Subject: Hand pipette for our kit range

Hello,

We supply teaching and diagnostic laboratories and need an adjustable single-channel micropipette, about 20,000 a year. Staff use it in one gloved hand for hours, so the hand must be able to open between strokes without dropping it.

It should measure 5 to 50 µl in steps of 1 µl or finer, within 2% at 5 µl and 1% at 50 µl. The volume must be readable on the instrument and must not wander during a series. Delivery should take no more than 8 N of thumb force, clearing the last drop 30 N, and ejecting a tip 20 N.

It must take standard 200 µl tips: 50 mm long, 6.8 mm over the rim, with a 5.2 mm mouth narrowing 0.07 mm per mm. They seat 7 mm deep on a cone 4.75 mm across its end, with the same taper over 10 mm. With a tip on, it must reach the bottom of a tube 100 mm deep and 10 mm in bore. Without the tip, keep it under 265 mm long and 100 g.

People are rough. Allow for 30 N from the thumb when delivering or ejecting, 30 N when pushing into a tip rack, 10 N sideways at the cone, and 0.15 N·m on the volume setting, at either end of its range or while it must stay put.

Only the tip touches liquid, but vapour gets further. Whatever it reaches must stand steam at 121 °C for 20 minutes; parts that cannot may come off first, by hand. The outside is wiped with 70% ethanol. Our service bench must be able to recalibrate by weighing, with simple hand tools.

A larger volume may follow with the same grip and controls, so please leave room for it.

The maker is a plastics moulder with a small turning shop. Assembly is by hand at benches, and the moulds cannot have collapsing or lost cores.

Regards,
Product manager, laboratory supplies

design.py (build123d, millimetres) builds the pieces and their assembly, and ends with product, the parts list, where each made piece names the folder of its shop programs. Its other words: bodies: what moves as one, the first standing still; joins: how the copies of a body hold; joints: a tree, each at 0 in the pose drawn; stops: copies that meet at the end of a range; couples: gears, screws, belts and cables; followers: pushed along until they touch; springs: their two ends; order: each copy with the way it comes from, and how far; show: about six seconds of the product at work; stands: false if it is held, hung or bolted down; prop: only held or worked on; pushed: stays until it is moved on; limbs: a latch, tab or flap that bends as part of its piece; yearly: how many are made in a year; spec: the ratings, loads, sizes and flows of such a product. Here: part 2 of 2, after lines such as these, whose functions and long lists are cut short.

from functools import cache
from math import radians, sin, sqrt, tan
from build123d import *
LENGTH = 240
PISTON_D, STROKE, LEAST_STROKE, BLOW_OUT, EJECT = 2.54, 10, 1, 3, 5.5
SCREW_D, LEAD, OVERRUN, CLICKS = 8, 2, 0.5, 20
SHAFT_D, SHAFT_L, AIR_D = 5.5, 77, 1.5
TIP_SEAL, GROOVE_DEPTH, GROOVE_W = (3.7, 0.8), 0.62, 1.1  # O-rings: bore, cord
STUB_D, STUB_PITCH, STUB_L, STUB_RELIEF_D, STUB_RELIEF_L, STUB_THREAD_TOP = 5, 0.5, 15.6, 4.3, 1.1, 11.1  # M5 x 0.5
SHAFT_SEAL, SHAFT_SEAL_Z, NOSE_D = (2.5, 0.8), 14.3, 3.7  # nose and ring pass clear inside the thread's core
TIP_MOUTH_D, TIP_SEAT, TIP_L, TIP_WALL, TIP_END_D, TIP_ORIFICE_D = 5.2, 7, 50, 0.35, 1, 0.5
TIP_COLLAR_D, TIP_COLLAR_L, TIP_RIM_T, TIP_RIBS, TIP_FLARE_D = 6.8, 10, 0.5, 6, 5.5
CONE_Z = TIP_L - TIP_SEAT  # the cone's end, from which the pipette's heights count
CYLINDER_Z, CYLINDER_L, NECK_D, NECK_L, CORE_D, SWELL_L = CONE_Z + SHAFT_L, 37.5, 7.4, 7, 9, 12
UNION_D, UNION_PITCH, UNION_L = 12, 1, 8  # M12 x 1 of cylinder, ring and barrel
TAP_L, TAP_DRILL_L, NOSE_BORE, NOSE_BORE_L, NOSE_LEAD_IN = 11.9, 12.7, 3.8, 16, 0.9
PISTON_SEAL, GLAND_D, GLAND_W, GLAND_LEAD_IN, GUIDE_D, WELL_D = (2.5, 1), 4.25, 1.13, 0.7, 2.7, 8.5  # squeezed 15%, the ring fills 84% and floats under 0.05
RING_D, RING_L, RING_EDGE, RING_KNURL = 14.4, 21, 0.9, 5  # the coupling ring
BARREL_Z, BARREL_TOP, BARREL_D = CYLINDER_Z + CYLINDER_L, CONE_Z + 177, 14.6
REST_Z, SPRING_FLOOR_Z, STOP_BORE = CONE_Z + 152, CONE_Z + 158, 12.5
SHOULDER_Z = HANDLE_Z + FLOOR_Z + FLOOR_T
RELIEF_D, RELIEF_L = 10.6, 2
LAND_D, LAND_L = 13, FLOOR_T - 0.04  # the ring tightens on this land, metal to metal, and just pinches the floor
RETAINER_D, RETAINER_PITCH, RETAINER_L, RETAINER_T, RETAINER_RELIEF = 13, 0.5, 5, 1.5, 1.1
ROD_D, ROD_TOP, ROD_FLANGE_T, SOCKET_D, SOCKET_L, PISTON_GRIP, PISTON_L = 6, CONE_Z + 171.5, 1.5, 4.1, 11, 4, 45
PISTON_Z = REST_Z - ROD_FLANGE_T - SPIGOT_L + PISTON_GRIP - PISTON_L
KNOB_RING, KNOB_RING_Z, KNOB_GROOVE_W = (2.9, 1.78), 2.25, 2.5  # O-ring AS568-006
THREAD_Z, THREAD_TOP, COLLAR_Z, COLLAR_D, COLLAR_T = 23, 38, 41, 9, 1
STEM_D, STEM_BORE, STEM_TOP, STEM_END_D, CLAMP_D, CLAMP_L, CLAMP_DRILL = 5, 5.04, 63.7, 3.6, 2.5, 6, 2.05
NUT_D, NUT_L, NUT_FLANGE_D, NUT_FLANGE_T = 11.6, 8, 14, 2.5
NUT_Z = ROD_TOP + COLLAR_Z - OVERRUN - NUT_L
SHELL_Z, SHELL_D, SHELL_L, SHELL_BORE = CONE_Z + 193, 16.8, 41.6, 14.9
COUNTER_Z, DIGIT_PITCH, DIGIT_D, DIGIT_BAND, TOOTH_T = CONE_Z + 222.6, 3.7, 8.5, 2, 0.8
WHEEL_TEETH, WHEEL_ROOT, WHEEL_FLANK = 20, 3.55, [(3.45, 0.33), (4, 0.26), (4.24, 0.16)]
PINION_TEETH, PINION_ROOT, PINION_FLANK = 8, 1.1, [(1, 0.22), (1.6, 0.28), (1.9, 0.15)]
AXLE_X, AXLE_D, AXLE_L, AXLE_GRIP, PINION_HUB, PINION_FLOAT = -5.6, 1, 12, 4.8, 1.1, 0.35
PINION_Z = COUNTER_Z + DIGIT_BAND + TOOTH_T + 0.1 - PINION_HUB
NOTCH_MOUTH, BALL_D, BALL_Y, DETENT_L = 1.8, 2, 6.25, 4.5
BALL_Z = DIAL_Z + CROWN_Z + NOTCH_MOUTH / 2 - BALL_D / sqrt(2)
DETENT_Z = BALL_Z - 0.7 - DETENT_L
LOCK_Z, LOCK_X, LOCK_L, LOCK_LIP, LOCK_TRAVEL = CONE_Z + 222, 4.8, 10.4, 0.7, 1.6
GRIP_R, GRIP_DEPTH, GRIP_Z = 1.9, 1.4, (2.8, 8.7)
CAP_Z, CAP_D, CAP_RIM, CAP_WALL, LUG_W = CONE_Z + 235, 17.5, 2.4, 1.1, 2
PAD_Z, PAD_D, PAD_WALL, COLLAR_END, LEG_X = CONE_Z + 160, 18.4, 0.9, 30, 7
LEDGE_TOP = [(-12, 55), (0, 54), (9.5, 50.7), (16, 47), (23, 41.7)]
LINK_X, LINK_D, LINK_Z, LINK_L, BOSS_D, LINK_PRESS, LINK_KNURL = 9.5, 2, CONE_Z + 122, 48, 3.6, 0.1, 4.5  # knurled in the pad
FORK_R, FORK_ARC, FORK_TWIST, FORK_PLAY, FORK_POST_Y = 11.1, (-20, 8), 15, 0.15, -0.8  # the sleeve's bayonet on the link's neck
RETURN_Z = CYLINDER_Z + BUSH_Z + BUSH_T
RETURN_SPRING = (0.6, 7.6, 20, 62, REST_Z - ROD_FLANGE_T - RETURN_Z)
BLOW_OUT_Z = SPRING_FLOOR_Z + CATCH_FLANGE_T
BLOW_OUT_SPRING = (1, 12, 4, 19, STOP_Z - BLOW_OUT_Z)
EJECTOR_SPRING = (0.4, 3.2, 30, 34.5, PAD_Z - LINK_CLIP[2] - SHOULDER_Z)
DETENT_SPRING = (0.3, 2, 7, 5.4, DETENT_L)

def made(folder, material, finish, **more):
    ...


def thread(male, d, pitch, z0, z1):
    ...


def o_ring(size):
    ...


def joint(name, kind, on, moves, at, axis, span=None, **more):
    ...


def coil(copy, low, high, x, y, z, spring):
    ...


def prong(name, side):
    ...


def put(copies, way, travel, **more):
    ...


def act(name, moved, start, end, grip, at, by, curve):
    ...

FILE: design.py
ABOVE, BELOW, FRONT = [0, 0, 1], [0, 0, -1], [0, -1, 0]
ALUMINIUM, STAINLESS, ACETAL = "aluminium 6061-T6", "stainless steel 303", "acetal (POM)"
HANDLE = "Handle rear half-1"
WIRE, WHITE, RED, BLACK = "stainless steel 304", "#eeeffa plastic", "#dc1f35 plastic", "#14121e plastic"
DIAL_RANGE = [-360 * OVERRUN / LEAD, 360 * (STROKE - LEAST_STROKE + OVERRUN) / LEAD]
CYLINDER_THREAD = thread(True, UNION_D, UNION_PITCH, CYLINDER_L - UNION_L, CYLINDER_L)
NUT_THREAD = thread(False, SCREW_D, LEAD, 0, NUT_L)
THUMB = [0, 0, CONE_Z + LENGTH]
PUSH_UP, PUSH_DOWN = ([SHELL_D / 2 - 0.4, 0, LOCK_Z + z] for z in (GRIP_Z[0] + 1.7, GRIP_Z[1] - 1.7))  # the flanks of the slider's middle ridge
LOCK_BY = ["rear prong", "front prong", ["Lock slider-1", "Knob shell-1"]]
STROKE_BY = ["Return spring-1", ["Piston O-ring-1", "Piston-1"]]  # piston, rod, springs, stop sleeve, catch bush and knob O-ring are greased
TIP_BY = [["Tip-1", "Tip O-ring-1"], ["Tip-1", "Tip O-ring-2"], ["Tip-1", "Shaft-1"]]

product = {
    "name": "Adjustable single-channel micropipette, 5-50 µl",
    "yearly": 20000,
    "stands": False,
    "pieces": {
        "Handle rear half": made("rear_half", "PP-GF30", WHITE),
        "Handle front half": made("front_half", "PP-GF30", WHITE),
        "Barrel": made("barrel", ALUMINIUM, "aluminium", threads=[thread(True, UNION_D, UNION_PITCH, 0, SHOULDER_Z - LAND_L - RELIEF_L - BARREL_Z), thread(False, RETAINER_D, RETAINER_PITCH, BARREL_TOP - BARREL_Z - RETAINER_L - 1, BARREL_TOP - BARREL_Z)]),
        "Coupling ring": made("ring", ALUMINIUM, "aluminium", threads=[thread(False, UNION_D, UNION_PITCH, 0, RING_L)]),  # thread-locked on the barrel, so that the cylinder unscrews alone
        "Cylinder": made("cylinder", "PVDF", "white plastic", threads=[CYLINDER_THREAD, thread(False, STUB_D, STUB_PITCH, 0, TAP_L)]),
        "Shaft": made("shaft", ALUMINIUM, "aluminium", threads=[thread(True, STUB_D, STUB_PITCH, SHAFT_L + STUB_RELIEF_L, SHAFT_L + STUB_THREAD_TOP)]),
        "Seal bush": made("bush", "PVDF", "white plastic"),
        "Piston": made("piston", "stainless steel 316", "stainless steel"),
        "Push rod": made("rod", STAINLESS, "stainless steel"),
        "Catch bush": made("catch", ALUMINIUM, "aluminium"),
        "Stop sleeve": made("stop", ALUMINIUM, "aluminium"),
        "Stop retainer": made("retainer", ALUMINIUM, "aluminium", threads=[thread(True, RETAINER_D, RETAINER_PITCH, -RETAINER_L, -RETAINER_RELIEF)]),
        "Ejector pad": made("pad", "PP", RED),
        "Ejector link": made("link", STAINLESS, "stainless steel"),
        "Ejector sleeve": made("sleeve", "PP medical", "translucent #e6e7f5 plastic"),
        "Knob shell": made("shell", "ABS", BLACK),
        "Spindle": made("spindle", STAINLESS, "stainless steel", threads=[thread(True, SCREW_D, LEAD, THREAD_Z, THREAD_TOP)]),
        "Stop nut": made("nut", ACETAL, "white plastic", threads=[NUT_THREAD]),
        "Dial hub": made("hub", "brass C360", "brass"),
        "Dial": made("dial", ACETAL, BLACK),
        "Digit ring": made("digit_ring", ACETAL, BLACK),  # tens and hundreds; the hundreds move only in larger sizes
        "Carry pinion": made("pinion", "PA6", "white plastic"),
        "Lock slider": made("lock", ACETAL, "#e4e5f2 plastic"),
        "Cap": made("cap", "PP", RED),
        "Return spring": made("return_spring", WIRE, "stainless steel"),
        "Blow-out spring": made("blow_out_spring", WIRE, "stainless steel"),
        "Ejector spring": made("ejector_spring", WIRE, "stainless steel"),
        "Detent spring": made("detent_spring", WIRE, "stainless steel"),
        "Tip O-ring": o_ring(TIP_SEAL),
        "Shaft O-ring": o_ring(SHAFT_SEAL),
        "Piston O-ring": o_ring(PISTON_SEAL),
        "Knob O-ring": o_ring(KNOB_RING),
        "Link clip": {"bought": "DIN6799 1.5", "material": WIRE},
        "Nut clip": {"bought": "DIN6799 4", "material": WIRE},
        "Pinion axle": {"bought": f"ISO2338 {AXLE_D}x{AXLE_L}", "material": WIRE},
        "Detent ball": {"bought": f"BALL {BALL_D}", "material": WIRE},
        "Calibration screw": {"bought": f"ISO7380 M{CLAMP_D}x{CLAMP_L}", "material": WIRE},  # with a locking patch
        "Tip": {"bought": "pipette tip 200 µl", "material": "PP medical", "finish": "clear", "grams": 0.2, "prop": True},
    },
    "bodies": {
        "frame": [HANDLE],
        "plunger": ["Push rod-1", "Piston-1"],
        "stop": ["Stop sleeve-1"],
        "catch": ["Catch bush-1"],
        "ejector": ["Ejector pad-1", "Ejector link-1", "Link clip-1", "Link clip-2", "Ejector sleeve-1"],
        "knob": ["Knob shell-1", "Pinion axle-1", "Detent spring-1"],
        "dial": ["Spindle-1", "Knob O-ring-1", "Nut clip-1", "Dial hub-1", "Dial-1", "Calibration screw-1", "Cap-1"],
        "nut": ["Stop nut-1"],
        "first pinion": ["Carry pinion-1"],
        "tens": ["Digit ring-1"],
        "second pinion": ["Carry pinion-2"],
        "hundreds": ["Digit ring-2"],
        "ball": ["Detent ball-1"],
        "lock": ["Lock slider-1"],
        "tip": ["Tip-1"],
    },
    "joins": [
        ["Handle front half-1", HANDLE, "weld"],  # ultrasonic, a shear joint
        ["Piston-1", "Push rod-1", "press"],
        ["Ejector link-1", "Ejector pad-1", "press"],
        ["Ejector sleeve-1", "Ejector link-1", "snap"],  # a bayonet, twisted off by hand for cleaning
        ["Dial-1", "Dial hub-1", "overmould"],
        ["Pinion axle-1", "Knob shell-1", "glue"],
        ["Cap-1", "Dial-1", "snap"],  # prised off to calibrate
    ],
    "joints": [
        joint("plunge", "slide", "frame", "plunger", [0, 0, REST_Z], BELOW, [0, STROKE + BLOW_OUT]),  # at 50 µl; the nut sets it between 3.5 and 13.5
        joint("blow-out", "slide", "frame", "stop", [0, 0, BARREL_TOP], BELOW, [0, BLOW_OUT]),
        joint("recoil", "slide", "frame", "catch", [0, 0, BLOW_OUT_Z], ABOVE, [0, BLOW_OUT]),
        joint("eject", "slide", "frame", "ejector", [0, 0, SHELL_Z], BELOW, [0, EJECT]),
        joint("pull", "slide", "plunger", "knob", [0, 0, ROD_TOP], ABOVE, [0, 30], comes_out=True, holds_by=["Knob O-ring-1", "Catch bush-1"]),
        joint("volume", "hinge", "knob", "dial", [0, 0, COUNTER_Z], ABOVE, DIAL_RANGE, holds_by=["Detent ball-1", "Dial-1"]),
        joint("nut", "slide", "knob", "nut", [0, 0, NUT_Z], BELOW, [-OVERRUN, STROKE - LEAST_STROKE + OVERRUN]),
        joint("first carry", "hinge", "knob", "first pinion", [AXLE_X, 0, PINION_Z + DIGIT_PITCH], ABOVE),
        joint("tens", "hinge", "knob", "tens", [0, 0, COUNTER_Z + DIGIT_PITCH], ABOVE),
        joint("second carry", "hinge", "knob", "second pinion", [AXLE_X, 0, PINION_Z], ABOVE),
        joint("hundreds", "hinge", "knob", "hundreds", [0, 0, COUNTER_Z], ABOVE),
        joint("click", "slide", "knob", "ball", [0, BALL_Y, BALL_Z], ABOVE, [-0.6, 0]),
        joint("lock", "slide", "knob", "lock", [LOCK_X, 0, LOCK_Z], ABOVE, [0, LOCK_TRAVEL], holds_by=["Lock slider-1", "Knob shell-1"]),  # only at a click of the dial
        joint("tip", "slide", "frame", "tip", [0, 0, CONE_Z], BELOW, [0, TIP_SEAT], loose=True, holds_by=["Tip-1", "Shaft-1"]),
    ],
    "limbs": [prong("rear prong", 1), prong("front prong", -1)],
    "stops": [
        {"joint": "plunge", "at": 0, "between": ["Push rod-1", "Barrel-1"]},
        {"joint": "plunge", "at": STROKE + BLOW_OUT, "between": ["Stop nut-1", "Stop sleeve-1"]},
        {"joint": "blow-out", "at": 0, "between": ["Stop sleeve-1", "Stop retainer-1"]},
        {"joint": "blow-out", "at": BLOW_OUT, "between": ["Stop sleeve-1", "Catch bush-1"]},
        {"joint": "recoil", "at": 0, "between": ["Catch bush-1", "Barrel-1"]},
        {"joint": "recoil", "at": BLOW_OUT, "between": ["Catch bush-1", "Stop sleeve-1"]},
        {"joint": "eject", "at": 0, "between": ["Link clip-1", HANDLE]},
        {"joint": "eject", "at": EJECT, "between": ["Ejector pad-1", HANDLE]},
        {"joint": "pull", "at": 0, "between": ["Spindle-1", "Push rod-1"]},
        {"joint": "volume", "at": DIAL_RANGE[0], "between": ["Stop nut-1", "Spindle-1"]},
        {"joint": "volume", "at": DIAL_RANGE[1], "between": ["Stop nut-1", "Nut clip-1"]},
        {"joint": "lock", "at": 0, "between": ["Lock slider-1", "Knob shell-1"]},
        {"joint": "lock", "at": LOCK_TRAVEL, "between": ["Lock slider-1", "Dial-1"]},
    ],
    "couples": [
        {"follows": "nut", "drive": "volume", "ratio": LEAD / 360, "between": ["Stop nut-1", "Spindle-1"]},
        {"follows": "tens", "drive": "first carry", "ratio": -PINION_TEETH / WHEEL_TEETH, "between": ["Digit ring-1", "Carry pinion-1"]},
        {"follows": "hundreds", "drive": "second carry", "ratio": -PINION_TEETH / WHEEL_TEETH, "between": ["Digit ring-2", "Carry pinion-2"]},
    ],
    "followers": [
        {"joint": "blow-out", "between": ["Stop sleeve-1", "Stop nut-1"], "toward": -1},
        {"joint": "click", "between": ["Detent ball-1", "Dial-1"], "toward": 1},
        {"joint": "rear prong", "between": ["rear prong", "Knob shell-1"], "toward": -1},
        {"joint": "front prong", "between": ["front prong", "Knob shell-1"], "toward": -1},
        {"joint": "first carry", "between": ["Carry pinion-1", "Dial-1"], "pushed": True},
        {"joint": "second carry", "between": ["Carry pinion-2", "Digit ring-1"], "pushed": True},
        {"joint": "tip", "between": ["Tip-1", "Ejector sleeve-1"], "pushed": True},
    ],
    "springs": [
        coil("Return spring-1", "frame", "plunger", 0, 0, RETURN_Z, RETURN_SPRING),
        coil("Blow-out spring-1", "catch", "stop", 0, 0, BLOW_OUT_Z, BLOW_OUT_SPRING),
        coil("Ejector spring-1", "frame", "ejector", LINK_X, 0, SHOULDER_Z, EJECTOR_SPRING),
        coil("Detent spring-1", "knob", "ball", 0, BALL_Y, DETENT_Z, DETENT_SPRING),
    ],
    "order": [
        {"put": [HANDLE]},
        {"group": "ejector", "steps": [
            {"put": ["Ejector link-1"]},
            put("Link clip-2", [1, 0, 0], 5),
            put("Ejector pad-1", ABOVE, 12),
            put("Ejector spring-1", BELOW, 45),
            put("Link clip-1", [1, 0, 0], 5),
        ]},
        {"group": "barrel", "steps": [
            {"put": ["Barrel-1"]},
            put("Catch bush-1", ABOVE, 25),
            put("Blow-out spring-1", ABOVE, 25),
            put("Stop sleeve-1", ABOVE, 25),
            put("Stop retainer-1", ABOVE, 30),
        ]},
        put(["@ejector", "@barrel"], FRONT, 25),
        put("Handle front half-1", FRONT, 15),
        put("Coupling ring-1", BELOW, 25),
        {"group": "plunger", "steps": [{"put": ["Push rod-1"]}, put("Piston-1", BELOW, 10)]},
        put("@plunger", BELOW, 75),
        put("Return spring-1", BELOW, 55),
        {"group": "air end", "steps": [
            {"put": ["Shaft-1"]},
            put(["Tip O-ring-1", "Tip O-ring-2"], BELOW, 8),
            put("Shaft O-ring-1", ABOVE, 10),
            put("Cylinder-1", ABOVE, 18),
            put("Piston O-ring-1", ABOVE, 15),
            put("Seal bush-1", ABOVE, 15),
        ]},
        put("@air end", BELOW, 20),
        put("Ejector sleeve-1", BELOW, 130, turn={"at": [0, 0, 0], "axis": ABOVE, "angle": -FORK_TWIST}),
        {"group": "knob", "steps": [
            {"put": ["Spindle-1"]},
            put("Stop nut-1", BELOW, 55),
            put("Nut clip-1", [-1, 0, 0], 10),
            put("Knob O-ring-1", BELOW, 15),
            put("Knob shell-1", ABOVE, 45),
            put("Pinion axle-1", ABOVE, 20),
            put("Digit ring-2", ABOVE, 15),
            put("Carry pinion-2", ABOVE, 15),
            put("Digit ring-1", ABOVE, 15),
            put("Carry pinion-1", ABOVE, 15),
            put("Lock slider-1", ABOVE, 28),
            put("Detent spring-1", ABOVE, 12),
            put("Detent ball-1", ABOVE, 5),
            {"group": "dial", "steps": [{"put": ["Dial hub-1"]}, put("Dial-1", BELOW, 10)]},  # in the mould
            put("@dial", ABOVE, 10),
            put("Calibration screw-1", ABOVE, 10),
            put("Cap-1", ABOVE, 6),
        ]},
        put("@knob", ABOVE, 60),
        put("Tip-1", BELOW, 10),
    ],
    "show": [
        {"move": {"volume": 900}, "seconds": 2},
        {"move": {"lock": LOCK_TRAVEL}, "seconds": 0.4},
        {"move": {"plunge": STROKE / 2}, "seconds": 0.6},
        {"move": {"plunge": 0}, "seconds": 0.8},
        {"move": {"plunge": STROKE / 2 + BLOW_OUT}, "seconds": 0.9},
        {"move": {"plunge": 0}, "seconds": 0.5},
        {"move": {"eject": EJECT}, "seconds": 1, "steady": True},
        {"move": {"eject": 0, "tip": TIP_SEAT}, "seconds": 0.4},
    ],
    "spec": {
        "size": [50, 24, LENGTH],
        "grams": 90,
        "mates": [["Shaft-1", "tip cone 200"]],
        "wetted": ["Shaft-1", "Cylinder-1", "Piston-1", "Piston O-ring-1", "Shaft O-ring-1", "Tip O-ring-1", "Tip O-ring-2"],  # by vapour and splashes: the sample touches only the tip
        "meets": ["water", "ethanol", "autoclave"],  # the autoclave takes the body only, with the knob pulled out
        "range_c": [4, 121],  # it measures at 4 to 40, and only the body bears 121
        "flows": [{"of": "air", "bar": 0.05, "in": [0, 0, CONE_Z + 0.5], "out": [0, 0, PISTON_Z - 2], "bore": 1.2}],  # the air goes to and fro, and the chamber is closed
        "work": [{"drive": "volume", "by": "finger", "out": "nut", "travel": STROKE - LEAST_STROKE}],
        "loads": [{"joint": "plunge", "newtons": 30}, {"joint": "eject", "newtons": 30}, {"joint": "volume", "newton_metres": 0.15},  # against the lock, or either end of the range
                  {"on": "Shaft-1", "newtons": 30, "way": ABOVE, "at": [0, 0, CONE_Z]}, {"on": "Shaft-1", "newtons": 10, "way": [1, 0, 0], "at": [0, 0, CONE_Z]}],
        "acts": [
            act("volume dial", "volume", 0, 900, "Cap-1", [CAP_D / 2, 0, CAP_Z + 1], [["Detent ball-1", "Dial-1"], "Detent spring-1", ["Stop nut-1", "Spindle-1"]],
                [[0, 27], [1.7, 32], [9, 7], [16, -5], [18, -4], [891, 7], [898, -5], [900, -4]]),  # the first and last of 50 clicks
            act("lock the volume", "lock", 0, LOCK_TRAVEL, "Lock slider-1", PUSH_UP, LOCK_BY, [[0, 0.2], [0.45, 5.3], [0.5, 0.9], [1.1, 0.9], [1.15, -2.2], [LOCK_TRAVEL, 0.2]]),
            act("tip on", "tip", TIP_SEAT, 0, "Tip-1", [TIP_COLLAR_D / 2, 0, TIP_L - TIP_COLLAR_L / 2], TIP_BY, [[TIP_SEAT, 0], [3.6, 0], [3.1, 0.9], [1.8, 1.6], [1.2, 4.1], [0.6, 5], [0, 22]]),
            act("plunger first stop", "plunge", 0, STROKE, "Cap-1", THUMB, STROKE_BY, [[0, 4.9], [STROKE, 6.6]]),
            act("draw up", "plunge", STROKE, 0, "Cap-1", THUMB, STROKE_BY, [[STROKE, -4], [0, -2.3]]),
            act("plunger blow-out", "plunge", STROKE, STROKE + BLOW_OUT, "Cap-1", THUMB, [*STROKE_BY, "Blow-out spring-1"], [[STROKE, 6.6], [STROKE + 0.1, 18.6], [STROKE + BLOW_OUT, 23.9]]),
            act("tip eject", "eject", 0, EJECT, "Ejector pad-1", [LEDGE_TOP[3][0], 0, PAD_Z + LEDGE_TOP[3][1]], ["Ejector spring-1", *TIP_BY], [[0, 1.7], [1, 2], [1.1, 18.1], [1.6, 6], [2.2, 5.5], [2.8, 3.8], [4.1, 3.7], [4.6, 3.2], [EJECT, 3.5]]),
            act("unlock the volume", "lock", LOCK_TRAVEL, 0, "Lock slider-1", PUSH_DOWN, LOCK_BY, [[LOCK_TRAVEL, 0.2], [1.15, 5.3], [1.1, 0.9], [0.5, 0.9], [0.45, -2.2], [0, 0.2]]),
            act("pull the knob out", "pull", 0, 30, "Knob shell-1", [0, SHELL_D / 2, LOCK_Z + 5], [["Knob O-ring-1", "Catch bush-1"], "Blow-out spring-1"],
                [[0, 0.2], [0.4, 0.2], [0.9, 12], [4, 17], [4.2, 23], [4.5, 12], [8.3, 12], [8.7, 0.2], [30, 0.2]]),
        ],
    },
}
